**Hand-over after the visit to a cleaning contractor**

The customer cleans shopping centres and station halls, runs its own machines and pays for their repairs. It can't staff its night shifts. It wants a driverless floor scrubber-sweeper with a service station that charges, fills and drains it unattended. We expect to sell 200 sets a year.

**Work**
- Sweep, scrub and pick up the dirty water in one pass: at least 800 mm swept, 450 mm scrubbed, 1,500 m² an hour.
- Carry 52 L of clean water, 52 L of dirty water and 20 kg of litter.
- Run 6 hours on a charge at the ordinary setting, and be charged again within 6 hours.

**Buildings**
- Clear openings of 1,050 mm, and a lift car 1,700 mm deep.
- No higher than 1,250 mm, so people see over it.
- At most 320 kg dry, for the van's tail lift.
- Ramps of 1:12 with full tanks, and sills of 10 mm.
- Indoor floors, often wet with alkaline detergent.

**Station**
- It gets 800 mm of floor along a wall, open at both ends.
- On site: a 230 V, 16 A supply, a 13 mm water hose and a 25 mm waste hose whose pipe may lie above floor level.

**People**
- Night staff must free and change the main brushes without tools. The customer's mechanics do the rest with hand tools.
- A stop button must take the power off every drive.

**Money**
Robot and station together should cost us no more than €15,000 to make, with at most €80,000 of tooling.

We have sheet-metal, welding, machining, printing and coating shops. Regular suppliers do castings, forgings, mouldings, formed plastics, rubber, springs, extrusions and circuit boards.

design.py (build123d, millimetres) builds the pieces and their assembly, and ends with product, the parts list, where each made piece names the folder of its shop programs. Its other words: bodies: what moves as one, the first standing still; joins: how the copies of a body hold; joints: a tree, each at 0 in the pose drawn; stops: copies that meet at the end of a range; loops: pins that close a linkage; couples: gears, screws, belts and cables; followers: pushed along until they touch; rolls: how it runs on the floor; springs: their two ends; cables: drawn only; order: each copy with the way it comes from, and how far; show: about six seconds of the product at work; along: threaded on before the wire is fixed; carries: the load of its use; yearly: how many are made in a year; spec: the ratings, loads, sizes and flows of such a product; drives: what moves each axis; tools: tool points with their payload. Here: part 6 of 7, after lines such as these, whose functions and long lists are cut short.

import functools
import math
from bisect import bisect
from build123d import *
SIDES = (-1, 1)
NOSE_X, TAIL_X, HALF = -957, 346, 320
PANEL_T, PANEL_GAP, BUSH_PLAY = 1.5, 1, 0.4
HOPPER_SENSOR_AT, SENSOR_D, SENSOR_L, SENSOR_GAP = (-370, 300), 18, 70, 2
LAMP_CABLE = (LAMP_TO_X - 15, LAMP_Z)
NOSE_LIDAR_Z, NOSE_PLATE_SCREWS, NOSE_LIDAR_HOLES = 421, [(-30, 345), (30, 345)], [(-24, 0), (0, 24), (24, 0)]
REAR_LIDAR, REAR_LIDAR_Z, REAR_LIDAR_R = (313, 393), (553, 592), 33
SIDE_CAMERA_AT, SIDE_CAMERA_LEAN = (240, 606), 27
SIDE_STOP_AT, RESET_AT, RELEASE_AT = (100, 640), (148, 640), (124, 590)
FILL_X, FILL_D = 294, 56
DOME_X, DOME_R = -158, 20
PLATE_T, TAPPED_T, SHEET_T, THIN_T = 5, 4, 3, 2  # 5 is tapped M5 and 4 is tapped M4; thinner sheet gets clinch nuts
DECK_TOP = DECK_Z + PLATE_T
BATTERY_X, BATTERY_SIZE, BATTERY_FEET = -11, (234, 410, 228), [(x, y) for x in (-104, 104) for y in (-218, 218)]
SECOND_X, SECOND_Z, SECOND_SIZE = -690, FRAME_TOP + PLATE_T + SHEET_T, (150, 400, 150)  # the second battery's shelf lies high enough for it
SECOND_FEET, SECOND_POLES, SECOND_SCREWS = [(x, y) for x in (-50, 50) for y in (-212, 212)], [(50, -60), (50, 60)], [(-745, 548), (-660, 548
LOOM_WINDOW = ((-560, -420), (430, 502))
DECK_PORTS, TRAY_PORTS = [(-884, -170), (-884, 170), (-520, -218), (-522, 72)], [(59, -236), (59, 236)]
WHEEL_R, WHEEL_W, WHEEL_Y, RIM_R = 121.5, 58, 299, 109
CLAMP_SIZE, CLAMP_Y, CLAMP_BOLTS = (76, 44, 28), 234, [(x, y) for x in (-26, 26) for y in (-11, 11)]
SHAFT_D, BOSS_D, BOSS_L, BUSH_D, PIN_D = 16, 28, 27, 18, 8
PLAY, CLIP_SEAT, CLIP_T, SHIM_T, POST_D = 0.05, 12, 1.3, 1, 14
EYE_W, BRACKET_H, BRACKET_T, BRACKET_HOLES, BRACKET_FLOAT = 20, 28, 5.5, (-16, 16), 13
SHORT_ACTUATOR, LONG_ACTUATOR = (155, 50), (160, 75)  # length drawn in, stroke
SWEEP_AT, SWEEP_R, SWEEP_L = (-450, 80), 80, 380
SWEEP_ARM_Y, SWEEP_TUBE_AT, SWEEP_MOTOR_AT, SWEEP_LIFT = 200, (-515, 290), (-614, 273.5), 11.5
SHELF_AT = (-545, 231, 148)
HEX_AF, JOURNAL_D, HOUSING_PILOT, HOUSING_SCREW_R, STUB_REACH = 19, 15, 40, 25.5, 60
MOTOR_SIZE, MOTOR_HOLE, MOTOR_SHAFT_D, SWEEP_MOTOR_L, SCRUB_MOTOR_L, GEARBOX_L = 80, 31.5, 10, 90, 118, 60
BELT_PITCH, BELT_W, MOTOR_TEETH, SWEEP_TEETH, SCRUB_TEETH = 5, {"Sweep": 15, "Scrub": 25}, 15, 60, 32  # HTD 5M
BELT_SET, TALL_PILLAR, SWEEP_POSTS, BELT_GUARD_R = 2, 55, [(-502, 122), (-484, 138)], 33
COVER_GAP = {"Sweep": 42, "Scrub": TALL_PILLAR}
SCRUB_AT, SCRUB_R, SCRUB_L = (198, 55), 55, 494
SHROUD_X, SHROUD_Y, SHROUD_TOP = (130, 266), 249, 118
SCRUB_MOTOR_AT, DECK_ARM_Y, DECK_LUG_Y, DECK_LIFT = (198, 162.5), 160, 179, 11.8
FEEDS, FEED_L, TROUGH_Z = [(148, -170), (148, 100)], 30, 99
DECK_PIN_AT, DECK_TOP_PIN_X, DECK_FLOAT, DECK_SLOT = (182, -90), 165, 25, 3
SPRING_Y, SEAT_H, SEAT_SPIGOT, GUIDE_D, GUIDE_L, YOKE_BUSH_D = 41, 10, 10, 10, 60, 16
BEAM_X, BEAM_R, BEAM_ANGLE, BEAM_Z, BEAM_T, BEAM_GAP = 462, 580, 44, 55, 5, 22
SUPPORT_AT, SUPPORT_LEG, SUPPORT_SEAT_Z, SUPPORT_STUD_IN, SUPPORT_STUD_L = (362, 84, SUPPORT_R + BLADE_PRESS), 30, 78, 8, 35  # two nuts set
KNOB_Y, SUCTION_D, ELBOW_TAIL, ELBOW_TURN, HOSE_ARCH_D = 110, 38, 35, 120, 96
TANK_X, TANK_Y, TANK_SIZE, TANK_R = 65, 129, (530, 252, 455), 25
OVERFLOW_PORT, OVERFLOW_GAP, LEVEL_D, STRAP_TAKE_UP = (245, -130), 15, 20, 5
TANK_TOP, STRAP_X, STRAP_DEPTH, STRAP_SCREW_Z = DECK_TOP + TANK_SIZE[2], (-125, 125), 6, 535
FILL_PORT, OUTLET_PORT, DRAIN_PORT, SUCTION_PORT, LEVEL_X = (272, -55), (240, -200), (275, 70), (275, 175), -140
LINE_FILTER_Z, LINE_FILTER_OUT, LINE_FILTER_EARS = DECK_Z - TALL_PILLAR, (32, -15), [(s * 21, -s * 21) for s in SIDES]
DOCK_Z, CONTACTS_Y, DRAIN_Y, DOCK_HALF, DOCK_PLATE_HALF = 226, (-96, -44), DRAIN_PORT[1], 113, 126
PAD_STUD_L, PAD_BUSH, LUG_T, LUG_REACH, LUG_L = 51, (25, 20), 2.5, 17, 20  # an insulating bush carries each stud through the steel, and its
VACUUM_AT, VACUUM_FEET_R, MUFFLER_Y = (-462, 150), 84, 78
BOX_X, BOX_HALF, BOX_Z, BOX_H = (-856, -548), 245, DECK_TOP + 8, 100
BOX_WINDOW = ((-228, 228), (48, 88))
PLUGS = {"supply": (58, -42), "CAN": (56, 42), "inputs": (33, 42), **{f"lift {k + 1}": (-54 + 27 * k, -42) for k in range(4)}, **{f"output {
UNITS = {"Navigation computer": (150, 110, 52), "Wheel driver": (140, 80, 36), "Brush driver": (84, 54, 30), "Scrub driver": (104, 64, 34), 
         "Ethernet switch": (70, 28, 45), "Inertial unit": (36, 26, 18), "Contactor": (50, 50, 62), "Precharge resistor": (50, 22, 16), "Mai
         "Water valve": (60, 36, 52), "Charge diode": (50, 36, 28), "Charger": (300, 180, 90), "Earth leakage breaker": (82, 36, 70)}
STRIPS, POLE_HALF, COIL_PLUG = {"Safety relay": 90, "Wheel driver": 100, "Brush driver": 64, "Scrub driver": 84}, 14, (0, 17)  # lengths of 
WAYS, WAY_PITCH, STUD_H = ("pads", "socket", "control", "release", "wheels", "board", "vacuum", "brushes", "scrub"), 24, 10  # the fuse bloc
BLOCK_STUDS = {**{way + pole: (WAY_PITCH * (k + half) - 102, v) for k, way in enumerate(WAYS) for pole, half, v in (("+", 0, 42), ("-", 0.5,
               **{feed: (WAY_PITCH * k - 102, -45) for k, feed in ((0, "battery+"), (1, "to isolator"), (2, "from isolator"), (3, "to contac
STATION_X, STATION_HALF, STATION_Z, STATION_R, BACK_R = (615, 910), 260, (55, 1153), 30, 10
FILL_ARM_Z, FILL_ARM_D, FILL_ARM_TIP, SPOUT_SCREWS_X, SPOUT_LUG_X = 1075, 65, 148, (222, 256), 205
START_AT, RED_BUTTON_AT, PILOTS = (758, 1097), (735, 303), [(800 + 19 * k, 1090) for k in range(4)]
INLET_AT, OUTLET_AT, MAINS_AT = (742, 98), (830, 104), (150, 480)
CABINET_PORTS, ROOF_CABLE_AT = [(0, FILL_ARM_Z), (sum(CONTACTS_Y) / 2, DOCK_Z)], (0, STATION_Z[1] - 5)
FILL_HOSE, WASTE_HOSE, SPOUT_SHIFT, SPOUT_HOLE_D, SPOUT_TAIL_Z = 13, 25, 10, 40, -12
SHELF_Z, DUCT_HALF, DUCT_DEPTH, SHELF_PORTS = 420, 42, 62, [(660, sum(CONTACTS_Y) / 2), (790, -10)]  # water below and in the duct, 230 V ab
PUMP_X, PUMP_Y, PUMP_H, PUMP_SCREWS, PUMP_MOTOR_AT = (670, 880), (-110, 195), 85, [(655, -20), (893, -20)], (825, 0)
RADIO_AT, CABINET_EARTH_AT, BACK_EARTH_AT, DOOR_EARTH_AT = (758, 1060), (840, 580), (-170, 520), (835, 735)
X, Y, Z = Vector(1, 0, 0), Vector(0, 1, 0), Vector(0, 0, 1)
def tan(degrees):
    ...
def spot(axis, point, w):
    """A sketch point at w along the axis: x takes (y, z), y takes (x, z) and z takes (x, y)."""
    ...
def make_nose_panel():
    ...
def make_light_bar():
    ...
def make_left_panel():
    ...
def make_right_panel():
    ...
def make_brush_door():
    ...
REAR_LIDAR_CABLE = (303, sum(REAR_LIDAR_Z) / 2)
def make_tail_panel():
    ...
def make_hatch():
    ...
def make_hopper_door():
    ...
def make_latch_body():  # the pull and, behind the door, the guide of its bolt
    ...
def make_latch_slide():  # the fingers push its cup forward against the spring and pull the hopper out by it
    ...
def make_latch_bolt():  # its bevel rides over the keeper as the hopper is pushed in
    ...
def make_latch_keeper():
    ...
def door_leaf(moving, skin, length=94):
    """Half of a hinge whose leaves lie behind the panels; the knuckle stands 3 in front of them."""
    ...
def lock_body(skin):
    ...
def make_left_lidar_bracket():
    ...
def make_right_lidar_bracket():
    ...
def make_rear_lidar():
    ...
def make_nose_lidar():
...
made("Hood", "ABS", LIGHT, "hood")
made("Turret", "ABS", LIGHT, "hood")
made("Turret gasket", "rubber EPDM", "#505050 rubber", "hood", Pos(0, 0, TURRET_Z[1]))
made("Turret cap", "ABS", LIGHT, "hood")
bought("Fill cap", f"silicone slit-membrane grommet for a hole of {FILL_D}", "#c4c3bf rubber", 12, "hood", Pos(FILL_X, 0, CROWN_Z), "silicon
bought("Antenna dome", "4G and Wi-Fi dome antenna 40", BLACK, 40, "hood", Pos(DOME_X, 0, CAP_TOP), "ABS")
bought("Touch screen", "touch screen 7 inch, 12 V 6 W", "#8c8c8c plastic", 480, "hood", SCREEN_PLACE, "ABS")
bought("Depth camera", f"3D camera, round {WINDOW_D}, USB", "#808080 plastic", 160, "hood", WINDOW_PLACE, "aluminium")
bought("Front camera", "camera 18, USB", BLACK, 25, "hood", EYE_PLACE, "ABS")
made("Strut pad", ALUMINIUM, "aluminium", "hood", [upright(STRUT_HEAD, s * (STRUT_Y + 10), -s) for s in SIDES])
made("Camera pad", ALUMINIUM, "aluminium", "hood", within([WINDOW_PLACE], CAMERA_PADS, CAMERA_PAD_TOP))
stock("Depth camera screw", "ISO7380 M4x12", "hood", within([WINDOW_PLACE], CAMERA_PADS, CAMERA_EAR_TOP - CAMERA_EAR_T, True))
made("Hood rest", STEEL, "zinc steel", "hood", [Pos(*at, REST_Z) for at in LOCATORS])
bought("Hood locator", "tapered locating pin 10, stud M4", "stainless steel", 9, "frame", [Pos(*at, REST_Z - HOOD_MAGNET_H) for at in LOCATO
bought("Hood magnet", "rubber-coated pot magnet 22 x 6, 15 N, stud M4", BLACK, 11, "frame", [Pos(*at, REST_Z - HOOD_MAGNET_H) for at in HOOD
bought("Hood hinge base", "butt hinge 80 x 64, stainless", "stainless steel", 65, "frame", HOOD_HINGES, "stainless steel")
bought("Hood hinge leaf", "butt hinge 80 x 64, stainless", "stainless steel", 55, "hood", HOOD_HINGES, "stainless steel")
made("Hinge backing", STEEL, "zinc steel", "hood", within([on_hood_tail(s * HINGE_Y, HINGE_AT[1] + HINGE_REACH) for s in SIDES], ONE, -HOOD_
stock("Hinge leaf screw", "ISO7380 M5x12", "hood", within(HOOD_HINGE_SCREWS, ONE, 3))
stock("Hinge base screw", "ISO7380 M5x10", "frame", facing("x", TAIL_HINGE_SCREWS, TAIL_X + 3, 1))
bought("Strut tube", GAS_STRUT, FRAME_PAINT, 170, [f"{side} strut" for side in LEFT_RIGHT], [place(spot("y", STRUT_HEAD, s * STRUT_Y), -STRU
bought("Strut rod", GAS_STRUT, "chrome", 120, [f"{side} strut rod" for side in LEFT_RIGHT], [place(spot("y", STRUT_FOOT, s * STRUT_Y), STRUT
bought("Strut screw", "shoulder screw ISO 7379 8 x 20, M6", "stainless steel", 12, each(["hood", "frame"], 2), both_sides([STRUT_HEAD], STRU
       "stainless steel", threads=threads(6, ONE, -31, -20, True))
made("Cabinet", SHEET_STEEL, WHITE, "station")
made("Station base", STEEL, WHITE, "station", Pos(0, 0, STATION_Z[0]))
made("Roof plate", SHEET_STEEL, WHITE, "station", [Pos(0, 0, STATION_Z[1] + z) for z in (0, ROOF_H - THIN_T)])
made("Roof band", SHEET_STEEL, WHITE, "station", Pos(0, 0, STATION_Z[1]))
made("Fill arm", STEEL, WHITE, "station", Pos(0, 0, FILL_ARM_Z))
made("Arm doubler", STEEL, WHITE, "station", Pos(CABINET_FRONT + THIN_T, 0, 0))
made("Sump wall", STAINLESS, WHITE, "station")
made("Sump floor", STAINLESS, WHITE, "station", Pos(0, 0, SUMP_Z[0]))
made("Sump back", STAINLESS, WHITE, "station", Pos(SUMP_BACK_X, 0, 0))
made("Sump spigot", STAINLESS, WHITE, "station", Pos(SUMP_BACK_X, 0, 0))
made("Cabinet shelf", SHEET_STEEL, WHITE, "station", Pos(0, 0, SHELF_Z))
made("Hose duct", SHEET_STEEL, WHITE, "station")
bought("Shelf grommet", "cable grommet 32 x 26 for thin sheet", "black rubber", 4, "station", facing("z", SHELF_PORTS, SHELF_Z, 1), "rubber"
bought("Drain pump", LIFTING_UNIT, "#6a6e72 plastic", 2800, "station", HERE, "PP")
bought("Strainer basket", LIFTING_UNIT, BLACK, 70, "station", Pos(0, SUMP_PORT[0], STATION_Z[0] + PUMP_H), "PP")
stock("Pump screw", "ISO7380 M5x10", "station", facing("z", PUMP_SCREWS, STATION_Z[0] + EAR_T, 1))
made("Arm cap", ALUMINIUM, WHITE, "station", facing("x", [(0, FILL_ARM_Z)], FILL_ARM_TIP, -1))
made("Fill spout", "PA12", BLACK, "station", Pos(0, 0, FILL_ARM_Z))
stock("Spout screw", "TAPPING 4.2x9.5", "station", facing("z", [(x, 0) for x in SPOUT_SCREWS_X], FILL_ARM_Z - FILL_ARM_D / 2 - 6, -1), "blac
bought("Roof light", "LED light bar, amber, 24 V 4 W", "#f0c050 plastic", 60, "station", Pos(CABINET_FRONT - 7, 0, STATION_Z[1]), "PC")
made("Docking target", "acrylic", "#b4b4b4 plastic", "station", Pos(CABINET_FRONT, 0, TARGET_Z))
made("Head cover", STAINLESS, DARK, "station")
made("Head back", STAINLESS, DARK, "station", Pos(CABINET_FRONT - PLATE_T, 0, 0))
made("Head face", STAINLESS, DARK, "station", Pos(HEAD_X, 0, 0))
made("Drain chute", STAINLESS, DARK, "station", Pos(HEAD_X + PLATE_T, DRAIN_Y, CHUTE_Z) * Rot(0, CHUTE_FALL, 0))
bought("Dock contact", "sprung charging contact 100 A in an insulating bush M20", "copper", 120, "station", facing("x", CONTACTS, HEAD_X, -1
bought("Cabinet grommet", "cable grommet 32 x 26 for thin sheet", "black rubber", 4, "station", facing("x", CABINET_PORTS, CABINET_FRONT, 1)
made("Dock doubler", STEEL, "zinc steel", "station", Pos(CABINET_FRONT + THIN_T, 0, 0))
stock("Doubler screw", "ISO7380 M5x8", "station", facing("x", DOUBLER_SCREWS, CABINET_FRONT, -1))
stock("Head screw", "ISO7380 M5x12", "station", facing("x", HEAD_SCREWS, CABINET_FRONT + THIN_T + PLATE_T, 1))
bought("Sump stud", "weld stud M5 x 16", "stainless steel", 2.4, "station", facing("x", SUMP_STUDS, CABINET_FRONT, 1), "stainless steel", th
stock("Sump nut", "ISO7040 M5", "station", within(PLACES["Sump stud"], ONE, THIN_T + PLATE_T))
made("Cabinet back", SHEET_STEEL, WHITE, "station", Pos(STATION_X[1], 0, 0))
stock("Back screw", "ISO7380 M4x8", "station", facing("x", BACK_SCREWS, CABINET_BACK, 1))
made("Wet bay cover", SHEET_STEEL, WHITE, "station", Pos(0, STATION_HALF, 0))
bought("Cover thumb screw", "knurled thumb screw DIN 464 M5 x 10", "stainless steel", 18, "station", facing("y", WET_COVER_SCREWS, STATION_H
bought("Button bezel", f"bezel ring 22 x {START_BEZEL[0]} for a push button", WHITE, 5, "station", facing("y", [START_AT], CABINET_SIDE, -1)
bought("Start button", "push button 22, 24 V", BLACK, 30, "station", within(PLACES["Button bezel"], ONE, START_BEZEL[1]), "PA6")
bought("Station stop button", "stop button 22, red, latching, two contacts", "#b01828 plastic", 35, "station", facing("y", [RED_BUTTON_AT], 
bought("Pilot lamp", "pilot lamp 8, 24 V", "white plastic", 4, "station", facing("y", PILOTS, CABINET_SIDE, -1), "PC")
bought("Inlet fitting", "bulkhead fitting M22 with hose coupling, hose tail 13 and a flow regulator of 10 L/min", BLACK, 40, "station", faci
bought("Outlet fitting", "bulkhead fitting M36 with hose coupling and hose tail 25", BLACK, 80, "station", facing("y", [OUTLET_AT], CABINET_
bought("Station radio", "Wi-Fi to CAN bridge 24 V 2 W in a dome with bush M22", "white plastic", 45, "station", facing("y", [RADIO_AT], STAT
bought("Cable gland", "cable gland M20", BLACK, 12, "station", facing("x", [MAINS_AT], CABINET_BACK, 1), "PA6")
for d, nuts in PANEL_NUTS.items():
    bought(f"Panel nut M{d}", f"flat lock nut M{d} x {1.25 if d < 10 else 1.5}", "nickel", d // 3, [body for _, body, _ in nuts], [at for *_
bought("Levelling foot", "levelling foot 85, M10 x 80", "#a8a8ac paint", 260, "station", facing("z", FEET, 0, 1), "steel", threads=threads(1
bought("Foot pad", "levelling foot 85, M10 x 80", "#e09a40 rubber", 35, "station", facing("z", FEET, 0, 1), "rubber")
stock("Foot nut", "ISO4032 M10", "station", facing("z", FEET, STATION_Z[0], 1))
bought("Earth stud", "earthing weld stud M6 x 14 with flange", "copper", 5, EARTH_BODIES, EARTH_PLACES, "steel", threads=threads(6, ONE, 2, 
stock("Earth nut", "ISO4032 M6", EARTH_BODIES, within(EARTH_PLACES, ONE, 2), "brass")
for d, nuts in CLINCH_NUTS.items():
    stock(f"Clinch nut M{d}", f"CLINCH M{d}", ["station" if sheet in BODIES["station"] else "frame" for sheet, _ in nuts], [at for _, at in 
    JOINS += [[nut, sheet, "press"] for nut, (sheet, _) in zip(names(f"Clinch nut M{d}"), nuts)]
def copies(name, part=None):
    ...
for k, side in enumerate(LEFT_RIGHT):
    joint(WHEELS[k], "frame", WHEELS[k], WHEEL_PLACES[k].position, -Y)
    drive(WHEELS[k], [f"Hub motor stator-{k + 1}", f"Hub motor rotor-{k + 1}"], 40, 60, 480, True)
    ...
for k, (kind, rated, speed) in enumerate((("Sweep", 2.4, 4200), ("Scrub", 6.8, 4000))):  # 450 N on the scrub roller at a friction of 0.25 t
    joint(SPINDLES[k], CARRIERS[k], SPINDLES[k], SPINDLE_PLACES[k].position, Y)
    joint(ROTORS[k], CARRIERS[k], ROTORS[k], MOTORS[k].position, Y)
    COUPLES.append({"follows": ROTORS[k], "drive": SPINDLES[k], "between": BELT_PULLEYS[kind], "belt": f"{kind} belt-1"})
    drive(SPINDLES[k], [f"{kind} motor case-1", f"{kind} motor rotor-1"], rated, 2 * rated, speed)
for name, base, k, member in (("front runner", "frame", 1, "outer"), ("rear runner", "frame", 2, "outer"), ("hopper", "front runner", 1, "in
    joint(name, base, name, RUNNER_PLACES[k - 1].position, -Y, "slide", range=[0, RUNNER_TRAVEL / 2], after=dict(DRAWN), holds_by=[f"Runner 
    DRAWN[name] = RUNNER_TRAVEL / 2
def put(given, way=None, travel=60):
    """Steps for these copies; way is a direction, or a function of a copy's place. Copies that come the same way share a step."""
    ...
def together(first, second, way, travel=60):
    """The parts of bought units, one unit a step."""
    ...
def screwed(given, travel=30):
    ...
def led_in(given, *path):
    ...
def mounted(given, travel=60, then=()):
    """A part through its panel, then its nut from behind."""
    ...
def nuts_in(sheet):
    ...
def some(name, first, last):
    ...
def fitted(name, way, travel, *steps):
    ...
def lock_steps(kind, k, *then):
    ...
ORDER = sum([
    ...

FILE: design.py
    fitted("station", X, 900, put("Cabinet"), nuts_in("Cabinet-1"), put("Cabinet shelf", Z, 760), put("Arm doubler", X, 320), put("Hose duct", X, 320), led_in("Earth stud-1, Earth nut-1", -Y * 100, X * 300), put("Station base", -Z), put("Roof plate-1", Z), put("Roof band", Z), put("Roof plate-2", Z), put("Fill arm", -X),
           led_in("Door stop-2", Y * 100, X * 300), [{"put": list(hinge), "path": [Y * 100, X * 300]} for hinge in zip(names("Door hinge base"), names("Door hinge leaf"))], fitted("cabinet door", -Y, 60, put("Cabinet door"), screwed("Earth stud-3, Earth nut-3")), lock_steps("Door", 2, X * 300),
           screwed("Arm cap"), put("Fill spout", -Z), screwed("Spout screw"), put("Roof light", -X), put("Docking target", -X),
           led_in("Cabinet grommet-1", X * 40, -Z * 750, X * 300), screwed("Cabinet grommet-2"), led_in("Shelf grommet", Z * 40, X * 300), put("Dock doubler", X), screwed("Doubler screw"),
           fitted("sump", -X, 90, put("Sump back"), put("Sump wall", -X), put("Sump floor", -Z), put("Sump spigot, Sump stud", X)), screwed("Sump nut"),
           fitted("docking head", -X, 120, put("Head cover"), put("Head back", X), put("Head face", -X), put("Drain chute", -Z), mounted("Dock contact", 70, [-Z * 60])), screwed("Head screw"),
           screwed("Button bezel"), mounted("Start button, Station stop button, Pilot lamp, Inlet fitting, Outlet fitting, Station radio", 100, [X * 300]),
           together("Levelling foot", "Foot pad", -Z, 130), screwed("Foot nut", 80), [{"put": names("Drain pump", "Strainer basket"), "path": [Z * 3, X * 320]}], led_in("Pump screw", Z * 250, X * 300),
           led_in("Wet bay cover", Y * 30, Z * 100), screwed("Cover thumb screw"),
           fitted("cabinet back", X, 150, put("Cabinet back"), nuts_in("Cabinet back-1"), screwed("Earth stud-2, Earth nut-2"), put(some("Board standoff", 5, 8), X), put("Control board-2", -X), screwed(some("Board screw", 5, 8)),
                  put("Charger, Earth leakage breaker, Water valve-2", -X), screwed("Station unit screw"), mounted("Cable gland")), screwed("Back screw")),
], [])


# ================================================================ cables and hoses

# Hose clips, cable ties and ring terminals are left off
CABLES, EARTH, RED, POWER, SIGNAL, HOSE = [], "#9cc030 rubber", "#c0281e rubber", "black rubber", "#707478 rubber", "#a8b0b8 plastic"
LOOM_Z, HIGH_Z, LANE_Y, LANE_Z, LANE_STEP, WINDOW_AT = BOX_Z + 71, BOX_Z + 80, 273, 380, 11, -532


def cable(d, finish, *route):
    """Straight runs with round bends; a name hands the points after it to that body."""
    body, knots = "frame", []
    for item in route:
        if isinstance(item, str):
            body = item
        else:
            knots.append((body, Vector(item)))
    legs = [b - a for (_, a), (_, b) in zip(knots, knots[1:])]
    wants = [0, *(3.6 * d * tan(a.get_angle(b) / 2) for a, b in zip(legs, legs[1:])), 0]
    room = [min(1, (leg.length - 1) / (a + b or 1)) for leg, a, b in zip(legs, wants, wants[1:])]
    cuts = [want * min(a, b) for want, a, b in zip(wants, [1] + room, room + [1])]
    through = []
    for k, leg in enumerate(legs):
        way = leg.normalized()
        ends = [(knots[k][0], knots[k][1] + way * cuts[k]), (knots[k + 1][0], knots[k + 1][1] - way * cuts[k + 1])]
        through += [[owner, [round(c, 1) for c in at], [round(c, 3) for c in way]] for owner, at in ends if not through or (at - Vector(through[-1][1])).length > 0.5]
    CABLES.append({"d": d, "finish": finish, "through": through})


def on(name, k, *point):
    return (PLACES[name][k - 1] * Pos(*point)).position


def socket(name, along=0, k=1):
    return on(name, k, along, 0, UNITS[name][2] + 6)


def plug(name, k=1, along=0):
    return on("Control board", k, PLUGS[name][0] + along, PLUGS[name][1], 10)


def risen(start, z=LOOM_Z):
    return [start, (start.X, start.Y, z)]


def hop(start, end, z=HIGH_Z):
    return risen(start, z) + risen(end, z)[::-1]


def lane(side, n):
    return side * (LANE_Y + LANE_STEP * (n % 4)), LANE_Z + LANE_STEP * (n // 4)


def along_lane(side, n, out, high, x, z):
    """Out through the side plate at x = out, along lane n behind the side panel to x, and up or down to z."""
    y, level = lane(side, n)
    return [(out, y, high), (out, y, level), (x, y, level), (x, y, z)]


def aft(start, side, n, x, z):
    out = WINDOW_AT + 7 * (n % 6)
    return [*risen(start, HIGH_Z), (BOX_X[1] - 14, side * (200 - 7 * (n % 6)), HIGH_Z), (out, side * 232, HIGH_Z), *along_lane(side, n, out, HIGH_Z, x, z)]


def stud(name):
    return on("Main fuse", 1, *BLOCK_STUDS[name], UNITS["Main fuse"][2] + STUD_H)


def from_fuse(name, n, out, x, z):
    return [*risen(stud(name), 478), (out, -230, 478), *along_lane(-1, n, out, 478, x, z)]


def through_deck(start, port, z, shift=0):
    x, y = DECK_PORTS[port]
    return [*risen(start, HIGH_Z), (x, y + shift, HIGH_Z), (x, y + shift, z)]


def into_hood(start, n):
    x, y = 334 - 7 * (n % 3), lane(1, n)[0]
    return [*aft(start, 1, n, x, 620)[:-1], (x, y, 560), (x - 22, y, 640), "hood", (x - 22, y, 735), (x, 280, 850)]


# Supply rails
#   Batteries 25.6 V of 200 Ah and 80 Ah in parallel, the second through a fuse of 80 A; then the 125 A main fuse and the isolator. Charging: 29.2 V 50 A on cores of 16 mm2, from the socket or from the tail pads, which the diode keeps dead; each has a branch fuse of 60 A
#   Drives 24 V 100 A, behind two contactors in series. Branch fuses: wheel driver 60 A, brush drivers 30 A, scrub driver 50 A, vacuum motor 25 A, control board 15 A
#   Control 24 V 7.5 A, from a branch fuse behind the isolator: safety relay and converter. Computer 12 V 10 A, from the converter: computer, Ethernet switch, inertial unit, lidars, screen
#   Brake release 24 V 5 A, from a branch fuse behind the isolator, through the key switch to the wheel driver's release input; with a flat battery the socket feeds it. The robot then rolls
#   at a push of 70 N, or 225 N with deck and squeegee down
#   A red core has a black one as its return to the negative bar; every other cable holds all its leads in one sheath
# Safety circuit
#   Both stop buttons, the hopper sensor and the key switch each open two channels of the safety relay, which drops both contactors. That takes the power from every drive, the four lifts,
#   the pump and the fan, and the valves and brakes close. The relay closes them again only after the reset button, and only if both mirror contacts show them open: the first at once,
#   the second 1 s later, when the resistor across it has charged the drivers' capacitors with 2.6 A at most
# Drives and sensors
#   Hub motors with encoders and brakes: wheel driver, one hybrid cable each. Side brushes and sweep motor with Hall encoders: a brush driver each
#   Scrub motor, 25 A rated and 50 A peak: scrub driver, three cores of 6 mm2 and a Hall cable
#   Four lift actuators with potentiometers and limit switches: the control board's bridges, limited to 2.7 A, plugs lift 1 to 4
#   Solution pump, water valve, drain valve, lamps, dust fan: the board's outputs 1 to 5, each with a 5 A fuse. Vacuum motor: own driver, whose speed output 6 sets
#   Level switches, two contacts each: the board's four inputs. The safety relay's signal contact: computer
#   Lidars: Ethernet switch. Cameras, screen, antenna: computer. CAN joins computer, inertial unit, board and drivers
# Station: 230 V 16 A through the earth leakage breaker to the charger; cabinet, back and door each have an earth wire. The charger's 24 V feeds the radio and, through the stop button,
#   the board with its valve, pump and lamps; the button's second contact opens the charger's enable input. The board's inputs: start button and the pump's high-level contact
#   It starts charger, filling and draining when the docked robot asks by radio. It fills at 10 L/min, which the overflow pipe carries. The drain valve lets out 25 L/min and the pump takes 30;
#   the robot holds the valve open only while the board answers that the level is low, and the pump's tank takes 10 s of flow
for finish, name, n, out, x in ((POWER, "battery-", 14, -456, 40), (RED, "battery+", 15, -440, -40)):
    terminal, y = on("Battery", 1, x, -179, BATTERY_SIZE[2] + 6), lane(-1, n)[0]
    cable(10, finish, *from_fuse(name, n, out, 0, 0)[:-2], (terminal.X - 90, y, LANE_Z + 33), (terminal.X - 15, y, 345), (terminal.X, -247, 345), (terminal.X, -217, terminal.Z + 1), terminal)
for finish, name, (x, y) in zip((RED, POWER), ("second+", "second-"), SECOND_POLES):
    terminal = on("Second battery", 1, x, y, SECOND_SIZE[2] + 8)
    cable(10, finish, *risen(stud(name), 540), (-590, y, 540), (-590, y, terminal.Z + 36), (terminal.X, y, terminal.Z + 36), terminal)
DIODE_IN, DIODE_OUT, LUG_ENDS = socket("Charge diode", 9), socket("Charge diode", -9), [on("Pad lug", k, LUG_REACH, 0, LUG_L) for k in (1, 2)]
cable(9, RED, LUG_ENDS[0], (264, *tuple(LUG_ENDS[0])[1:]), (264, DIODE_IN.Y, DIODE_IN.Z), DIODE_IN)
cable(9, RED, *from_fuse("pads+", 12, -484, 269, 212), (269, -150, 212), (269, DIODE_OUT.Y, DIODE_OUT.Z), DIODE_OUT)
cable(9, POWER, *from_fuse("pads-", 9, -470, 290, 214), (290, -215, 214), (290, -160, 243), (290, -92, 247), (245, -76, 246), (245, *tuple(LUG_ENDS[1])[1:]), LUG_ENDS[1])
for name, shift, y in (("to isolator", -9, -195), ("from isolator", 9, -183)):
    end = on("Isolator", 1, shift, 0, -40)
    cable(10, RED, *risen(stud(name), 520), (-400, y, end.Z), (end.X, y, end.Z), end)
for finish, name, shift in ((RED, "socket+", -7), (POWER, "socket-", 7)):
    end = on("Charge socket", 1, shift, 0, -30)
    cable(9, finish, *risen(stud(name), end.Z), (end.X, stud(name).Y, end.Z), end)
POLES = [socket("Contactor", s * POLE_HALF, k) for k in (1, 2) for s in SIDES]
for start, end in ((stud("to contactors"), POLES[0]), POLES[1:3], (POLES[3], stud("from contactors"))):
    cable(10, RED, *hop(start, end, 512))
for along, pole, x in ((8, POLES[2], -356), (-8, POLES[3], -364)):
    start, z = socket("Precharge resistor", along), pole.Z - 3
    cable(4, RED, *risen(start, z), (x, start.Y - 35, z), (x, pole.Y, z), (pole.X + 6, pole.Y, z))
for k, (finish, pole) in enumerate(((RED, "+"), (POWER, "-"))):
    cable(9, finish, *hop(stud("wheels" + pole), socket("Wheel driver", 30 + 14 * k), LOOM_Z + 2))
    cable(8, finish, *hop(stud("brushes" + pole), socket("Brush driver", 26 - 12 * k) + Y * (9 * k - 4.5), LOOM_Z))
    cable(9, finish, *risen(stud("scrub" + pole)), (-585 + 11 * k, 34 + 11 * k, LOOM_Z), *risen(socket("Scrub driver", 22 + 14 * k))[::-1])
    for n in (1, 2):
        cable(8, finish, *hop(socket("Brush driver", 2 - 10 * k, n) + Y * 4, socket("Brush driver", 2 - 10 * k, n + 1) - Y * 4, LOOM_Z))
    end = on("Vacuum motor", 1, 10 * k - 5, -47.7, 46)
    cable(6, finish, *risen(stud("vacuum" + pole), 515), (end.X, 30, 515), (end.X, 65, end.Z), end)
    cable(5, finish, *risen(stud("board" + pole), LOOM_Z - 10), (-680, -82 + 8 * k, LOOM_Z - 10), *risen(plug("supply", 1, 6 * k - 3), LOOM_Z - 10)[::-1])
    cable(4, finish, *risen(stud("control" + pole), HIGH_Z), (-680, -60 + 8 * k, HIGH_Z), *risen(socket("Converter", -14 + 5 * k), HIGH_Z)[::-1])
for k, end in enumerate((socket("Brush driver", -16, 2), socket("Brush driver", -16, 3), socket("Scrub driver")), 1):
    cable(4, SIGNAL, *hop(socket("Brush driver", -20, k), end, 472))
for start, end in ((socket("Converter"), socket("Navigation computer", -17)), (socket("Converter", 10), socket("Ethernet switch", -14)), (socket("Ethernet switch", 14), socket("Navigation computer", -11)),
                   (socket("Navigation computer", -5), socket("Inertial unit", 4)), (socket("Inertial unit", -4), plug("CAN")), (plug("CAN", 1, 3), socket("Wheel driver", -2)),
                   (socket("Wheel driver", 5), socket("Brush driver", -16)), (socket("Safety relay", 30), socket("Navigation computer", 4)), (socket("Converter", 5), socket("Inertial unit")),
                   (socket("Converter", 15), socket("Safety relay", 40))):
    cable(4, SIGNAL, *hop(start, end))
for k, y in ((1, -121), (2, -55)):
    cable(4, SIGNAL, *risen(socket("Safety relay", 10 * k), HIGH_Z), (-560, y, HIGH_Z), (-450, y, HIGH_Z), *risen(on("Contactor", k, *COIL_PLUG, UNITS["Contactor"][2] + 6), HIGH_Z)[::-1])
SENSOR_END = on("Hopper sensor", 1, 0, 0, SENSOR_L)
cable(5, SIGNAL, *through_deck(socket("Safety relay", -40), 2, 380, -7), (-400, -225, 380), (SENSOR_END.X, -225, SENSOR_END.Z), SENSOR_END)
cable(4, SIGNAL, *aft(socket("Safety relay", -30), 1, 14, RESET_AT[0], RESET_AT[1] - 11))
cable(4, RED, *risen(stud("release+"), HIGH_Z), (-580, stud("release+").Y, HIGH_Z), *aft(stud("release+"), 1, 17, RELEASE_AT[0], RELEASE_AT[1] - 11)[2:])
cable(4, RED, *aft(socket("Wheel driver", 14), 1, 18, RELEASE_AT[0], RELEASE_AT[1] - 11))
cable(4, SIGNAL, *aft(socket("Safety relay", -20), 1, 19, RELEASE_AT[0], RELEASE_AT[1] - 11))
for k, s in enumerate(SIDES, 1):
    x, y = TRAY_PORTS[k - 1]
    axle = on("Hub motor stator", k, 0, 0, CLAMP_Y - WHEEL_Y - CLAMP_SIZE[1] / 2 - 4)
    cable(8, POWER, *aft(socket("Wheel driver", -56 + 16 * k), s, 2 + s, x, 290), (x, y - 3 * s, 290), (x, y - 3 * s, WHEEL_R), (x, s * 178, WHEEL_R), (0, s * 178, WHEEL_R), axle)
    top = on("Gearmotor case", k, 0, 0, 116)
    cable(7, POWER, *through_deck(socket("Brush driver", -27, 2 * k - 1), k - 1, 325, 5 * s), "side brush arm", (top.X, top.Y, 325), top)
    cable(5, SIGNAL, *aft(socket("Navigation computer", 1 + 3 * s), s, 4 if s > 0 else 16, *SIDE_CAMERA_AT), on("Side camera", k, 0, 0, 0))
    cable(5, SIGNAL, *aft(socket("Ethernet switch", 6 * s), s, 5 if s > 0 else 13, *REAR_LIDAR_CABLE), spot("y", REAR_LIDAR_CABLE, s * (REAR_LIDAR[1] - 27)))
    cable(4, SIGNAL, *risen(plug("output 4", 1, s)), (-890, -160, LOOM_Z), *[(-890, 150, LOOM_Z)] * (s > 0), (-850, s * 285, 470), spot("y", LAMP_CABLE, s * 285), spot("y", LAMP_CABLE, s * HALF))
    cable(4, SIGNAL, *risen(plug("inputs", 1, 2 * s - 2), HIGH_Z), (-560, -92 + 3 * s, HIGH_Z), (-370, -92 + 3 * s, HIGH_Z), (-208, -105 + 3 * s, HIGH_Z), (-208, -105 + 3 * s, TANK_TOP + 9), (-190, s * TANK_Y, TANK_TOP + 9), on("Level switch", k, -9, 0, 9))
cable(5, SIGNAL, *risen(socket("Ethernet switch"), HIGH_Z), (-880, 0, HIGH_Z), (-880, 0, NOSE_LIDAR_Z), on("Nose lidar", 1, 0, 0, 0))
cable(8, POWER, *through_deck(socket("Brush driver", -27, 2), 2, 342, 4), (-530, -155, 342), "sweep arm", (SWEEP_MOTOR_AT[0], -155, 342), on("Sweep motor case", 1, 0, 38, -45))
for k, (d, n) in enumerate(((5, 2), (6, 7), (6, 11), (6, 15))):
    end = on("Scrub motor case", 1, 15 - 10 * k, 38, -GEARBOX_L - SCRUB_MOTOR_L / 2)
    cable(d, POWER if k else SIGNAL, *aft(socket("Scrub driver", -12 - 8 * k), 1, n, end.X, 315), (end.X, end.Y, 315), "deck", end)
cable(6, POWER, *through_deck(plug("lift 1"), 0, 342, 5), (-790, -110, 342), "side brush actuator", on("Actuator case", 1, 17, 19, 30))
cable(6, POWER, *through_deck(plug("lift 2"), 3, 345), (SHELF_AT[0], 165, 345), "sweep actuator", on("Actuator case", 2, 0, -19, 30))
SQUEEGEE_LEAD = on("Actuator case", 3, 10, 19, 30)
cable(6, POWER, *aft(plug("lift 3"), 1, 16, SQUEEGEE_LEAD.X, SQUEEGEE_LEAD.Z), (SQUEEGEE_LEAD.X, 120, SQUEEGEE_LEAD.Z), "squeegee actuator", SQUEEGEE_LEAD)
cable(6, POWER, *aft(plug("lift 4"), -1, 5, DECK_TOP_PIN_X + 29, 344), "deck actuator", on("Deck actuator case", 1, 27, 19, 30))
cable(5, POWER, *aft(plug("output 1"), -1, 4, 204, 358), (204, -158, 358), (250, -158, 345), socket("Solution pump", 7))
cable(5, POWER, *aft(plug("output 2"), -1, 0, 204, 302), (204, -168, 302), (245, -171, 275), socket("Water valve", 12))
cable(5, POWER, *aft(plug("output 3"), 1, 0, 278, 320), (278, 245, 320), (314, 215, 310), (314, 113, 300), on("Drain valve", 1, 43, 22, -26.5))
cable(5, POWER, *risen(plug("output 5"), HIGH_Z), (-540, 36, HIGH_Z), (-380, 45, HIGH_Z), (-345, 0, 520), on("Dust fan", 1, -30, 0, 66))
cable(4, SIGNAL, *risen(plug("output 6"), LOOM_Z - 10), (-690, 46, LOOM_Z - 10), (-500, 46, LOOM_Z - 10), (-484, 75, 466), on("Vacuum motor", 1, -14, -46, 61))
cable(5, SIGNAL, *aft(socket("Safety relay"), 1, 6, SIDE_STOP_AT[0], SIDE_STOP_AT[1] - 11))
cable(5, SIGNAL, *into_hood(socket("Safety relay", -10), 1), (275, 205, 885), on("Emergency stop button", 2, 0, 0, -72), on("Emergency stop button", 2, 0, 0, -40))
for n, ends in ((8, [on("Touch screen", 1, 0, 0, -62), on("Touch screen", 1, 0, 0, -12)]), (9, [(DOME_X, 0, 925), on("Antenna dome", 1, 0, 0, -14)]),
                (10, [(-260, 50, 930), (-560, 30, 876), (-740, 10, 820), (-825, 0, 750), on("Depth camera", 1, 0, 0, -85), on("Depth camera", 1, 0, 0, -40)]),
                (12, [(-260, 60, 930), (-560, 60, 876), (-740, 60, 820), (-838, 60, 745), (-905, 60, 590), (-895, 20, 530), on("Front camera", 1, 0, 0, -55), on("Front camera", 1, 0, 0, -26)])):
    cable(5, SIGNAL, *into_hood(socket("Navigation computer", 3 * n - 17), n), (318, 195, 922 - n), (215, 20 + 5 * n, 930), *ends)

# Hoses, by their bores: dirty water from the squeegee to the waste tank, air from there to the vacuum motor, drain, overflow, and clean water to the drip trough
ELBOW_END = on("Suction elbow", 1, SUCTION_D + ELBOW_TAIL, 0, SUCTION_D)
cable(SUCTION_D, POWER, "squeegee", ELBOW_END, (BEAM_X + SUCTION_PORT[1] / tan(ELBOW_TURN), SUCTION_PORT[1], ELBOW_END.Z), "frame", (*SUCTION_PORT, 200), on("Standpipe", 1, 0, 0, -32))
cable(38, POWER, on("Float valve", 1, -55, 0, 30), (*VACUUM_AT, TANK_TOP + 36), on("Vacuum motor", 1, 0, 0, 176))
cable(28, HOSE, on("Drain spigot", 1, 0, 0, -32), (*DRAIN_PORT, DOCK_Z + 52))
cable(28, HOSE, on("Overflow pipe", 1, 0, 0, -32), (*OVERFLOW_PORT, 215))
cable(13, HOSE, on("Outlet spigot", 1, 0, 0, -32), on("Line filter", 1, 0, 0, 15))
cable(13, HOSE, on("Line filter", 1, LINE_FILTER_OUT[0], 0, LINE_FILTER_OUT[1]), on("Solution pump", 1, -35, 15, 56))
cable(13, HOSE, on("Solution pump", 1, -38, 28, 28), on("Water valve", 1, -18, -18, 28))
cable(8, HOSE, on("Water valve", 1, -15, 18, 26), (314, -200, 196), (255, -190, 196), "deck", (*FEEDS[0], 185), on("Feed stub", 1, 0, 0, FEED_L))
cable(8, HOSE, on("Water valve", 1, 15, 18, 26), (314, -170, 185), "deck", (235, -155, 124), (FEEDS[1][0], -155, 124), (FEEDS[1][0], 45, 124), (FEEDS[1][0], 45, 180), (*FEEDS[1], 180), on("Feed stub", 2, 0, 0, FEED_L))


def in_station(d, finish, start, end, x, *between):
    cable(d, finish, "station", start, (x, start.Y, start.Z), *between, (x, end.Y, end.Z), end)


in_station(9, POWER, on("Cable gland", 1, 0, 0, 18), socket("Earth leakage breaker", -10), 780, (780, 150, 570), (780, -130, 570))
in_station(9, POWER, socket("Earth leakage breaker", 10), socket("Charger", -15), 775)
for start, shift in ((socket("Charger", 15), -7), (plug("supply", 2), 0), (socket("Charger", 19), 7)):
    x, y = SHELF_PORTS[1][0] + shift, SHELF_PORTS[1][1] - 4
    cable(5, POWER, "station", start, (x, start.Y, start.Z), (x, y, 520), (x, y, 385), (RED_BUTTON_AT[0] + shift, -170, RED_BUTTON_AT[1]), on("Station stop button", 1, 0, 0, -40) + X * shift)
cable(4, POWER, "station", socket("Charger", 10), (790, *tuple(socket("Charger", 10))[1:]), (RADIO_AT[0] + 5, 170, RADIO_AT[1]), on("Station radio", 1, 0, 0, -20) + X * 5)
in_station(4, SIGNAL, socket("Charger", -10), plug("CAN", 2, -2), 795)
cable(4, SIGNAL, "station", plug("CAN", 2, 2), (790, *tuple(plug("CAN", 2, 2))[1:]), (RADIO_AT[0], 180, RADIO_AT[1]), on("Station radio", 1, 0, 0, -20))
EARTH_TERMINAL, EARTH_TIPS = socket("Earth leakage breaker"), [on("Earth stud", k, 0, 0, 14) for k in (1, 2, 3)]
cable(4, EARTH, "station", EARTH_TERMINAL, EARTH_TERMINAL - X * 30, EARTH_TIPS[0] - Y * 60, EARTH_TIPS[0])
in_station(4, EARTH, EARTH_TERMINAL, EARTH_TIPS[1], 810)
cable(4, EARTH, "station", EARTH_TERMINAL, EARTH_TERMINAL - X * 30, (820, -200, 600), "door", EARTH_TIPS[2] + Y * 40, EARTH_TIPS[2])
for k, finish in enumerate((RED, POWER)):
    start, y = socket("Charger", 10 * k - 5), sum(CONTACTS_Y) / 2 + 11 * k - 5.5
    cable(9, finish, "station", start, (750, start.Y, start.Z), (750, y, 780), (660, y, 640), (660, y, DOCK_Z), (560, y, DOCK_Z), (490, CONTACTS_Y[k], DOCK_Z), on("Dock contact", k + 1, 0, 0, -50))
PUMP_TOP = Vector(*PUMP_MOTOR_AT, STATION_Z[0] + PUMP_H + 100)
for d, start, shift, ends in ((5, plug("output 1", 2), -7, [(790, -100, 300), (790, -100, socket("Water valve", 0, 2).Z), socket("Water valve", 0, 2)]),
                              (6, plug("output 2", 2), 0, [PUMP_TOP + Z * 60, PUMP_TOP]), (4, plug("inputs", 2, 3), 7, [PUMP_TOP + (12, 0, 60), PUMP_TOP + X * 12])):
    x, y = SHELF_PORTS[1][0] + shift, SHELF_PORTS[1][1] + 4
    cable(d, POWER, "station", start, (x, start.Y, start.Z), (x, y, 520), (x, y, 375), *ends)
for name, k, start, depth in (("Start button", 1, plug("inputs", 2, -3), 40), *(("Pilot lamp", k, plug(f"output {3 + k // 2}", 2, k % 2), 18) for k in (1, 2, 3, 4))):
    end = on(name, k, 0, 0, -depth)
    cable(3, SIGNAL, "station", start, (800, start.Y, start.Z), (800, -185, start.Z + 30), (end.X, -185, end.Z), end)
cable(4, SIGNAL, "station", plug("output 6", 2), (800, *tuple(plug("output 6", 2))[1:]), (710, 60, 760), (710, *ROOF_CABLE_AT), (STATION_X[0] - 1.5, *ROOF_CABLE_AT))
cable(FILL_HOSE, HOSE, "station", on("Inlet fitting", 1, 0, 0, -FITTING_TAIL), (INLET_AT[0], -160, INLET_AT[1]), (790, -150, 175), (884, -100, 175), on("Water valve", 2, -30, 0, 26))
cable(FILL_HOSE, HOSE, "station", on("Water valve", 2, 30, 0, 26), (884, -100, 345), (660, 0, 345), (660, 0, FILL_ARM_Z), (480, 0, FILL_ARM_Z), (400, 0, FILL_ARM_Z + SPOUT_TAIL_Z), (FILL_X + 27, 0, FILL_ARM_Z + SPOUT_TAIL_Z))
cable(WASTE_HOSE, HOSE, "station", spot("y", OUTLET_AT, PUMP_Y[0] - 30), on("Outlet fitting", 1, 0, 0, -FITTING_TAIL))

if __name__ == "__main__":
    assembly = Compound(children=[
        *copies("Left side plate", make_left_side_plate()),  # Left side plate
        *copies("Right side plate", make_right_side_plate()),  # Right side plate
        *copies("Main deck", make_main_deck()),  # Main deck
        *copies("Battery tray", make_battery_tray()),  # Battery tray
        *copies("Tray wall", make_tray_wall()),  # Tray wall
        *copies("Tail plate", make_tail_plate()),  # Tail plate
        *copies("Nose bracket", make_nose_bracket()),  # Nose bracket
        *copies("Cross tube", make_cross_tube()),  # Cross tube
        *copies("Tower wall", make_tower_wall()),  # Tower wall
        *copies("Caster seat", make_caster_seat()),  # Caster seat
        *copies("Hopper rail", make_hopper_rail()),  # Hopper rail
        *copies("Hopper collar", make_hopper_collar()),  # Hopper collar
        *copies("Deck lug", make_deck_lug()),  # Deck lug
        *copies("Link lug", make_link_lug()),  # Link lug
        *copies("Panel post", make_panel_post()),  # Panel post
        *copies("Strut post", make_strut_post()),  # Strut post
        *copies("Grommet", grommet(32, PLATE_T)),  # Grommet
        *copies("Window trim", edge_trim(LOOM_WINDOW, 20, PLATE_T)),  # Window trim
        *copies("Hub motor stator", make_hub_stator()),  # Hub motor stator
        *copies("Hub motor rotor", make_hub_rotor()),  # Hub motor rotor
        *copies("Tyre", make_tyre()),  # Tyre
        *copies("Hub cover", make_hub_cover()),  # Hub cover
        *copies("Hub cover screw"),  # Hub cover screw
        *copies("Axle clamp", make_axle_clamp()),  # Axle clamp
        *copies("Axle bolt"),  # Axle bolt
        *copies("Axle nut"),  # Axle nut
        *copies("Caster plate", make_caster_plate()),  # Caster plate
        *copies("Caster fork", make_caster_fork()),  # Caster fork
        *copies("Caster wheel", make_caster_wheel()),  # Caster wheel
        *copies("Caster screw"),  # Caster screw
        *copies("Pivot boss", make_pivot_boss()),  # Pivot boss
        *copies("Stainless boss", make_pivot_boss()),  # Stainless boss
        *copies("Flanged bush", make_flanged_bush()),  # Flanged bush
        *copies("Arm shaft", make_arm_shaft()),  # Arm shaft
        *copies("Deck shaft", make_deck_shaft()),  # Deck shaft
        *copies("Shaft clip"),  # Shaft clip
        *copies("Shaft shim", spacer(22, SHAFT_D + 0.1, SHIM_T)),  # Shaft shim
        *copies("Actuator case", actuator_case(SHORT_ACTUATOR)),  # Actuator case
        *copies("Actuator rod", actuator_rod(SHORT_ACTUATOR)),  # Actuator rod
        *copies("Deck actuator case", actuator_case(LONG_ACTUATOR)),  # Deck actuator case
        *copies("Deck actuator rod", actuator_rod(LONG_ACTUATOR)),  # Deck actuator rod
        *copies("Actuator bracket", actuator_bracket(0)),  # Actuator bracket
        *copies("Slotted bracket", actuator_bracket(BRACKET_FLOAT)),  # Slotted bracket
        *copies("Bracket screw"),  # Bracket screw
        *copies("Clevis pin", clevis_pin(SHORT_GRIP)),  # Clevis pin
        *copies("Link pin", clevis_pin(LONG_GRIP)),  # Link pin
        *copies("Yoke pin", clevis_pin(YOKE_GRIP)),  # Yoke pin
        *copies("Pin clip"),  # Pin clip
        *copies("Brush channel", make_brush_channel()),  # Brush channel
        *copies("Brush arm", make_brush_arm()),  # Brush arm
        *copies("Gearmotor case", make_gearmotor_case()),  # Gearmotor case
        *copies("Gearmotor shaft", make_gearmotor_shaft()),  # Gearmotor shaft
        *copies("Gearmotor screw"),  # Gearmotor screw
        *copies("Brush hub", make_brush_hub()),  # Brush hub
        *copies("Hub set screw"),  # Hub set screw
        *copies("Brush disc", make_brush_disc()),  # Brush disc
        *copies("Bristle cone", make_bristle_cone()),  # Bristle cone
        *copies("Brush screw"),  # Brush screw
        *copies("Sweep motor case", motor_case(SWEEP_MOTOR_L, MOTOR_SHAFT_D)),  # Sweep motor case
        *copies("Sweep motor rotor", motor_rotor(SWEEP_MOTOR_L, MOTOR_SHAFT_D, "Sweep")),  # Sweep motor rotor
        *copies("Sweep pulley", pulley(*PULLEYS["Sweep pulley"])),  # Sweep pulley
        *copies("Sweep belt", belt(SWEEP_AT, SWEEP_TEETH, SWEEP_MOTOR_AT, MOTOR_TEETH, BELT_W["Sweep"])),  # Sweep belt
        *copies("Scrub motor case", motor_case(SCRUB_MOTOR_L + GEARBOX_L, JOURNAL_D, GEARBOX_L)),  # Scrub motor case
        *copies("Scrub motor rotor", motor_rotor(SCRUB_MOTOR_L + GEARBOX_L, JOURNAL_D, "Scrub")),  # Scrub motor rotor
        *copies("Scrub pulley", pulley(*PULLEYS["Scrub pulley"])),  # Scrub pulley
        *copies("Scrub belt", belt(SCRUB_AT, SCRUB_TEETH, SCRUB_MOTOR_AT, SCRUB_TEETH, BELT_W["Scrub"])),  # Scrub belt
        *copies("Drive stub", make_drive_stub()),  # Drive stub
        *copies("Scrub stub", make_scrub_stub()),  # Scrub stub
        *copies("Idler stub", make_idler_stub()),  # Idler stub
        *copies("Pulley key", make_pulley_key()),  # Pulley key
        *copies("Sweep brush", roller_brush(SWEEP_R, SWEEP_L, SWEEP_ARM_Y)),  # Sweep brush
        *copies("Scrub brush", roller_brush(SCRUB_R, SCRUB_L, SHROUD_Y)),  # Scrub brush
        *copies("Motor pulley", pulley(*PULLEYS["Motor pulley"])),  # Motor pulley
        *copies("Pulley set screw"),  # Pulley set screw
        *copies("Motor screw"),  # Motor screw
        *copies("Bearing housing", make_bearing_housing()),  # Bearing housing
        *copies("Bearing outer ring", make_bearing_outer()),  # Bearing outer ring
        *copies("Bearing inner ring", make_bearing_inner()),  # Bearing inner ring
        *copies("Housing screw"),  # Housing screw
        *copies("Sweep idler plate", make_sweep_idler_plate()),  # Sweep idler plate
        *copies("Scrub idler plate", make_scrub_idler_plate()),  # Scrub idler plate
        *copies("Idler pin", make_idler_pin()),  # Idler pin
        *copies("Brush thumb screw", thumb_screw(10)),  # Brush thumb screw
        *copies("Left sweep arm", make_left_sweep_arm()),  # Left sweep arm
        *copies("Right sweep arm", make_right_sweep_arm()),  # Right sweep arm
        *copies("Sweep tube", make_sweep_tube()),  # Sweep tube
        *copies("Actuator shelf", make_actuator_shelf()),  # Actuator shelf
        *copies("Tunnel wall", make_tunnel_wall()),  # Tunnel wall
        *copies("Tunnel cheek", make_tunnel_cheek()),  # Tunnel cheek
        *copies("Open cheek", make_open_cheek()),  # Open cheek
        *copies("Tunnel sill", make_tunnel_sill()),  # Tunnel sill
        *copies("Mouth seal", make_mouth_seal()),  # Mouth seal
        *copies("Rim seal", make_rim_seal()),  # Rim seal
        *copies("Tunnel screw"),  # Tunnel screw
        *copies("Front flap", make_front_flap()),  # Front flap
        *copies("Rear flap", make_rear_flap()),  # Rear flap
        *copies("Flap strip", make_flap_strip()),  # Flap strip
        *copies("Flap screw"),  # Flap screw
        *copies("Side skirt", make_side_skirt()),  # Side skirt
        *copies("Skirt washer"),  # Skirt washer
        *copies("Skirt screw"),  # Skirt screw
        *copies("Hopper tray", make_hopper_tray()),  # Hopper tray
        *copies("Hopper front", make_hopper_front()),  # Hopper front
        *copies("Hopper back", make_hopper_back()),  # Hopper back
        *copies("Hopper door", make_hopper_door()),  # Hopper door
        *copies("Latch body", make_latch_body()),  # Latch body
        *copies("Latch slide", make_latch_slide()),  # Latch slide

        *copies("Latch bolt", make_latch_bolt()),  # Latch bolt
        *copies("Latch set screw"),  # Latch set screw
        *copies("Latch keeper", make_latch_keeper()),  # Latch keeper
        *copies("Hopper sensor", round_bar(SENSOR_D, SENSOR_L)),  # Hopper sensor
        *copies("Sensor nut", panel_nut(SENSOR_D)),  # Sensor nut
        *copies("Runner outer", make_runner_outer()),  # Runner outer
        *copies("Runner middle", make_runner_middle()),  # Runner middle
        *copies("Runner inner", make_runner_inner()),  # Runner inner
        *copies("Hopper pan", make_hopper_pan()),  # Hopper pan
        *copies("Runner screw"),  # Runner screw
        *copies("Pan screw"),  # Pan screw
        *copies("Dust filter", make_dust_filter()),  # Dust filter
        *copies("Filter hood", make_filter_hood()),  # Filter hood
        *copies("Filter end", make_filter_end()),  # Filter end
        *copies("Filter screw"),  # Filter screw
        *copies("Dust fan", make_dust_fan()),  # Dust fan
        *copies("Fan screw"),  # Fan screw
        *copies("Scrub shroud", make_scrub_shroud()),  # Scrub shroud
        *copies("Left deck end", make_left_deck_end()),  # Left deck end
        *copies("Right deck end", make_right_deck_end()),  # Right deck end
        *copies("Deck arm", make_deck_arm()),  # Deck arm
        *copies("Deck apron", make_deck_apron()),  # Deck apron
        *copies("Apron strip", make_apron_strip()),  # Apron strip
        *copies("Apron screw"),  # Apron screw
        *copies("Short pillar", hex_pillar(GUARD_GAP)),  # Short pillar
        *copies("Long pillar", hex_pillar(COVER_GAP["Sweep"])),  # Long pillar
        *copies("Tall pillar", hex_pillar(TALL_PILLAR)),  # Tall pillar
        *copies("Deck guard", make_deck_guard()),  # Deck guard
        *copies("Deck skirt", make_deck_skirt()),  # Deck skirt
        *copies("Belt guard", make_belt_guard()),  # Belt guard
        *copies("Sweep guard", make_sweep_guard()),  # Sweep guard
        *copies("Guard washer"),  # Guard washer
        *copies("Guard screw"),  # Guard screw
        *copies("Drip trough", make_drip_trough()),  # Drip trough
        *copies("Feed stub", make_feed_stub()),  # Feed stub
        *copies("Spring seat", make_spring_seat()),  # Spring seat
        *copies("Deck spring", make_deck_spring()),  # Deck spring
        *copies("Guide screw", shoulder_screw(GUIDE_D, GUIDE_L, 8, 13)),  # Guide screw
        *copies("Deck yoke", make_deck_yoke()),  # Deck yoke
        *copies("Yoke lug", make_yoke_lug()),  # Yoke lug
        *copies("Yoke bush", make_yoke_bush()),  # Yoke bush
        *copies("Yoke spacer", spacer(14, PIN_D + 0.2, 6.5)),  # Yoke spacer
        *copies("Beam front", make_beam_front()),  # Beam front
        *copies("Beam rear", make_beam_rear()),  # Beam rear
        *copies("Beam top", make_beam_top()),  # Beam top
        *copies("Beam end", make_beam_end()),  # Beam end
        *copies("Tip flap", make_tip_flap()),  # Tip flap
        *copies("Tip stud", round_bar(5, 12)),  # Tip stud
        *copies("Tip washer"),  # Tip washer
        *copies("Tip nut"),  # Tip nut
        *copies("Suction elbow", make_suction_elbow()),  # Suction elbow
        *copies("Beam stud", round_bar(8, 20)),  # Beam stud
        *copies("Star knob", make_star_knob()),  # Star knob
        *copies("Draw plate", make_draw_plate()),  # Draw plate
        *copies("Swing stop", make_swing_stop()),  # Swing stop
        *copies("Support lug", make_support_lug()),  # Support lug
        *copies("Support stud", round_bar(8, SUPPORT_STUD_L)),  # Support stud
        *copies("Setting nut"),  # Setting nut
        *copies("Front blade", make_front_blade()),  # Front blade
        *copies("Rear blade", make_rear_blade()),  # Rear blade
        *copies("Front band", make_front_band()),  # Front band
        *copies("Rear band", make_rear_band()),  # Rear band
        *copies("Band screw"),  # Band screw
        *copies("Guide roller", make_guide_roller()),  # Guide roller
        *copies("Support wheel", make_support_wheel()),  # Support wheel
        *copies("Roller screw", shoulder_screw(PIN_D, 16, 6, 11)),  # Roller screw
        *copies("Roller nut"),  # Roller nut
        *copies("Support screw", shoulder_screw(PIN_D, 16, 6, 11)),  # Support screw
        *copies("Support nut"),  # Support nut
        *copies("Squeegee carrier", make_squeegee_carrier()),  # Squeegee carrier
        *copies("Swing tongue", make_swing_tongue()),  # Swing tongue
        *copies("Kingpin", shoulder_screw(SHAFT_D, 30, 12, 18)),  # Kingpin
        *copies("Thrust washer", spacer(BOSS_D, SHAFT_D + 0.2, 1.2)),  # Thrust washer
        *copies("Squeegee link", make_squeegee_link()),  # Squeegee link
        *copies("Link tie", make_link_tie()),  # Link tie
        *copies("Pitch rod", make_pitch_rod()),  # Pitch rod
        *copies("Eye spacer", spacer(14, PIN_D + 0.2, 13.5)),  # Eye spacer
        *copies("Clean tank", make_clean_tank()),  # Clean tank
        *copies("Waste tank", make_waste_tank()),  # Waste tank
        *copies("Tank strap", make_tank_strap()),  # Tank strap
        *copies("Strap screw"),  # Strap screw
        *copies("Outlet spigot", tank_spigot(TANK_PORTS[0][1], SPIGOTS["Outlet spigot"][2])),  # Outlet spigot
        *copies("Drain spigot", tank_spigot(TANK_PORTS[1][1], SPIGOTS["Drain spigot"][2])),  # Drain spigot
        *copies("Standpipe", tank_spigot(TANK_PORTS[2][1], SPIGOTS["Standpipe"][2])),  # Standpipe
        *copies("Overflow pipe", tank_spigot(TANK_PORTS[3][1], SPIGOTS["Overflow pipe"][2])),  # Overflow pipe
        *copies("Level switch", make_level_switch()),  # Level switch
        *copies("Funnel seal", make_funnel_seal()),  # Funnel seal
        *copies("Fill funnel", make_fill_funnel()),  # Fill funnel
        *copies("Fill cap", make_fill_cap()),  # Fill cap
        *copies("Line filter", make_line_filter()),  # Line filter
        *copies("Line filter screw"),  # Line filter screw
        *copies("Lid insert", make_lid_insert()),  # Lid insert
        *copies("Lid gasket", make_lid_gasket()),  # Lid gasket
        *copies("Tank lid", make_tank_lid()),  # Tank lid
        *copies("Thumb screw", thumb_screw(20)),  # Thumb screw
        *copies("Float valve", make_float_valve()),  # Float valve
        *copies("Vacuum motor", make_vacuum_motor()),  # Vacuum motor
        *copies("Exhaust diffuser", make_exhaust_diffuser()),  # Exhaust diffuser
        *copies("Vacuum screw"),  # Vacuum screw
        *copies("Drain valve", make_drain_valve()),  # Drain valve
        *copies("Dock plate", make_dock_plate()),  # Dock plate
        *copies("Dock screw"),  # Dock screw
        *copies("Valve screw"),  # Valve screw
        *copies("Charge pad", make_charge_pad()),  # Charge pad
        *copies("Pad bush", spacer(PAD_BUSH[0], 8.4, PAD_BUSH[1])),  # Pad bush
        *copies("Pad washer"),  # Pad washer
        *copies("Pad nut"),  # Pad nut
        *copies("Pad lug", make_pad_lug()),  # Pad lug
        *copies("Lug nut"),  # Lug nut
        *copies("Battery", make_battery()),  # Battery
        *copies("Battery screw"),  # Battery screw
        *copies("Battery nut"),  # Battery nut
        *copies("Battery shelf", make_battery_shelf()),  # Battery shelf
        *copies("Shelf screw"),  # Shelf screw
        *copies("Second battery", make_second_battery()),  # Second battery
        *copies("Second battery screw"),  # Second battery screw
        *copies("Electronics tray", make_electronics_tray()),  # Electronics tray
        *copies("Electronics cover", make_electronics_cover()),  # Electronics cover
        *copies("Tray trim", edge_trim(BOX_WINDOW, 12, THIN_T)),  # Tray trim
        *copies("Tray spacer", spacer(12, 5.3, BOX_Z - DECK_TOP)),  # Tray spacer
        *copies("Tray screw"),  # Tray screw
        *copies("Cover screw"),  # Cover screw
        *copies("Navigation computer", unit("Navigation computer", "finned")),  # Navigation computer
        *copies("Wheel driver", unit("Wheel driver", "finned")),  # Wheel driver
        *copies("Brush driver", unit("Brush driver", "finned")),  # Brush driver
        *copies("Scrub driver", unit("Scrub driver", "finned")),  # Scrub driver
        *copies("Converter", unit("Converter")),  # Converter
        *copies("Safety relay", unit("Safety relay")),  # Safety relay
        *copies("Ethernet switch", unit("Ethernet switch")),  # Ethernet switch
        *copies("Inertial unit", unit("Inertial unit")),  # Inertial unit
        *copies("Contactor", unit("Contactor", "upright")),  # Contactor
        *copies("Precharge resistor", unit("Precharge resistor")),  # Precharge resistor
        *copies("Main fuse", unit("Main fuse", "studs")),  # Main fuse
        *copies("Solution pump", unit("Solution pump", "lying")),  # Solution pump
        *copies("Water valve", unit("Water valve")),  # Water valve
        *copies("Charge diode", unit("Charge diode")),  # Charge diode
        *copies("Charger", unit("Charger", "finned")),  # Charger
        *copies("Earth leakage breaker", unit("Earth leakage breaker")),  # Earth leakage breaker
        *copies("Box unit screw"),  # Box unit screw
        *copies("Deck unit screw"),  # Deck unit screw
        *copies("Tail unit screw"),  # Tail unit screw
        *copies("Station unit screw"),  # Station unit screw
        *copies("Board standoff"),  # Board standoff
        *copies("Control board", make_control_board()),  # Control board
        *copies("Board screw"),  # Board screw
        *copies("Switch plate", make_switch_plate()),  # Switch plate
        *copies("Switch plate screw"),  # Switch plate screw
        *copies("Isolator", panel_unit(40, True)),  # Isolator
        *copies("Charge socket", panel_unit(30, False)),  # Charge socket
        *copies("Nose panel", make_nose_panel()),  # Nose panel
        *copies("Left panel", make_left_panel()),  # Left panel
        *copies("Right panel", make_right_panel()),  # Right panel
        *copies("Tail panel", make_tail_panel()),  # Tail panel
        *copies("Brush door", make_brush_door()),  # Brush door
        *copies("Nose screw"),  # Nose screw
        *copies("Side screw"),  # Side screw
        *copies("Tail screw"),  # Tail screw
        *copies("Light bar", make_light_bar()),  # Light bar
        *copies("Nose lidar", make_nose_lidar()),  # Nose lidar
        *copies("Nose lidar screw"),  # Nose lidar screw
        *copies("Panel grommet", grommet(12, PANEL_T)),  # Panel grommet
        *copies("Left lidar bracket", make_left_lidar_bracket()),  # Left lidar bracket
        *copies("Right lidar bracket", make_right_lidar_bracket()),  # Right lidar bracket
        *copies("Lidar bracket screw"),  # Lidar bracket screw
        *copies("Rear lidar", make_rear_lidar()),  # Rear lidar
        *copies("Rear lidar screw"),  # Rear lidar screw
        *copies("Side camera", make_side_camera()),  # Side camera
        *copies("Camera screw"),  # Camera screw
        *copies("Emergency stop button", push_button(40, 26)),  # Emergency stop button
        *copies("Reset button", push_button(24, 6)),  # Reset button
        *copies("Release switch", make_release_switch()),  # Release switch
        *copies("Hatch", make_hatch()),  # Hatch
        *copies("Cabinet door", make_cabinet_door()),  # Cabinet door
        *copies("Hatch hinge base", door_leaf(False, PANEL_T)),  # Hatch hinge base
        *copies("Hatch hinge leaf", door_leaf(True, PANEL_T)),  # Hatch hinge leaf
        *copies("Hatch lock body", lock_body(PANEL_T)),  # Hatch lock body
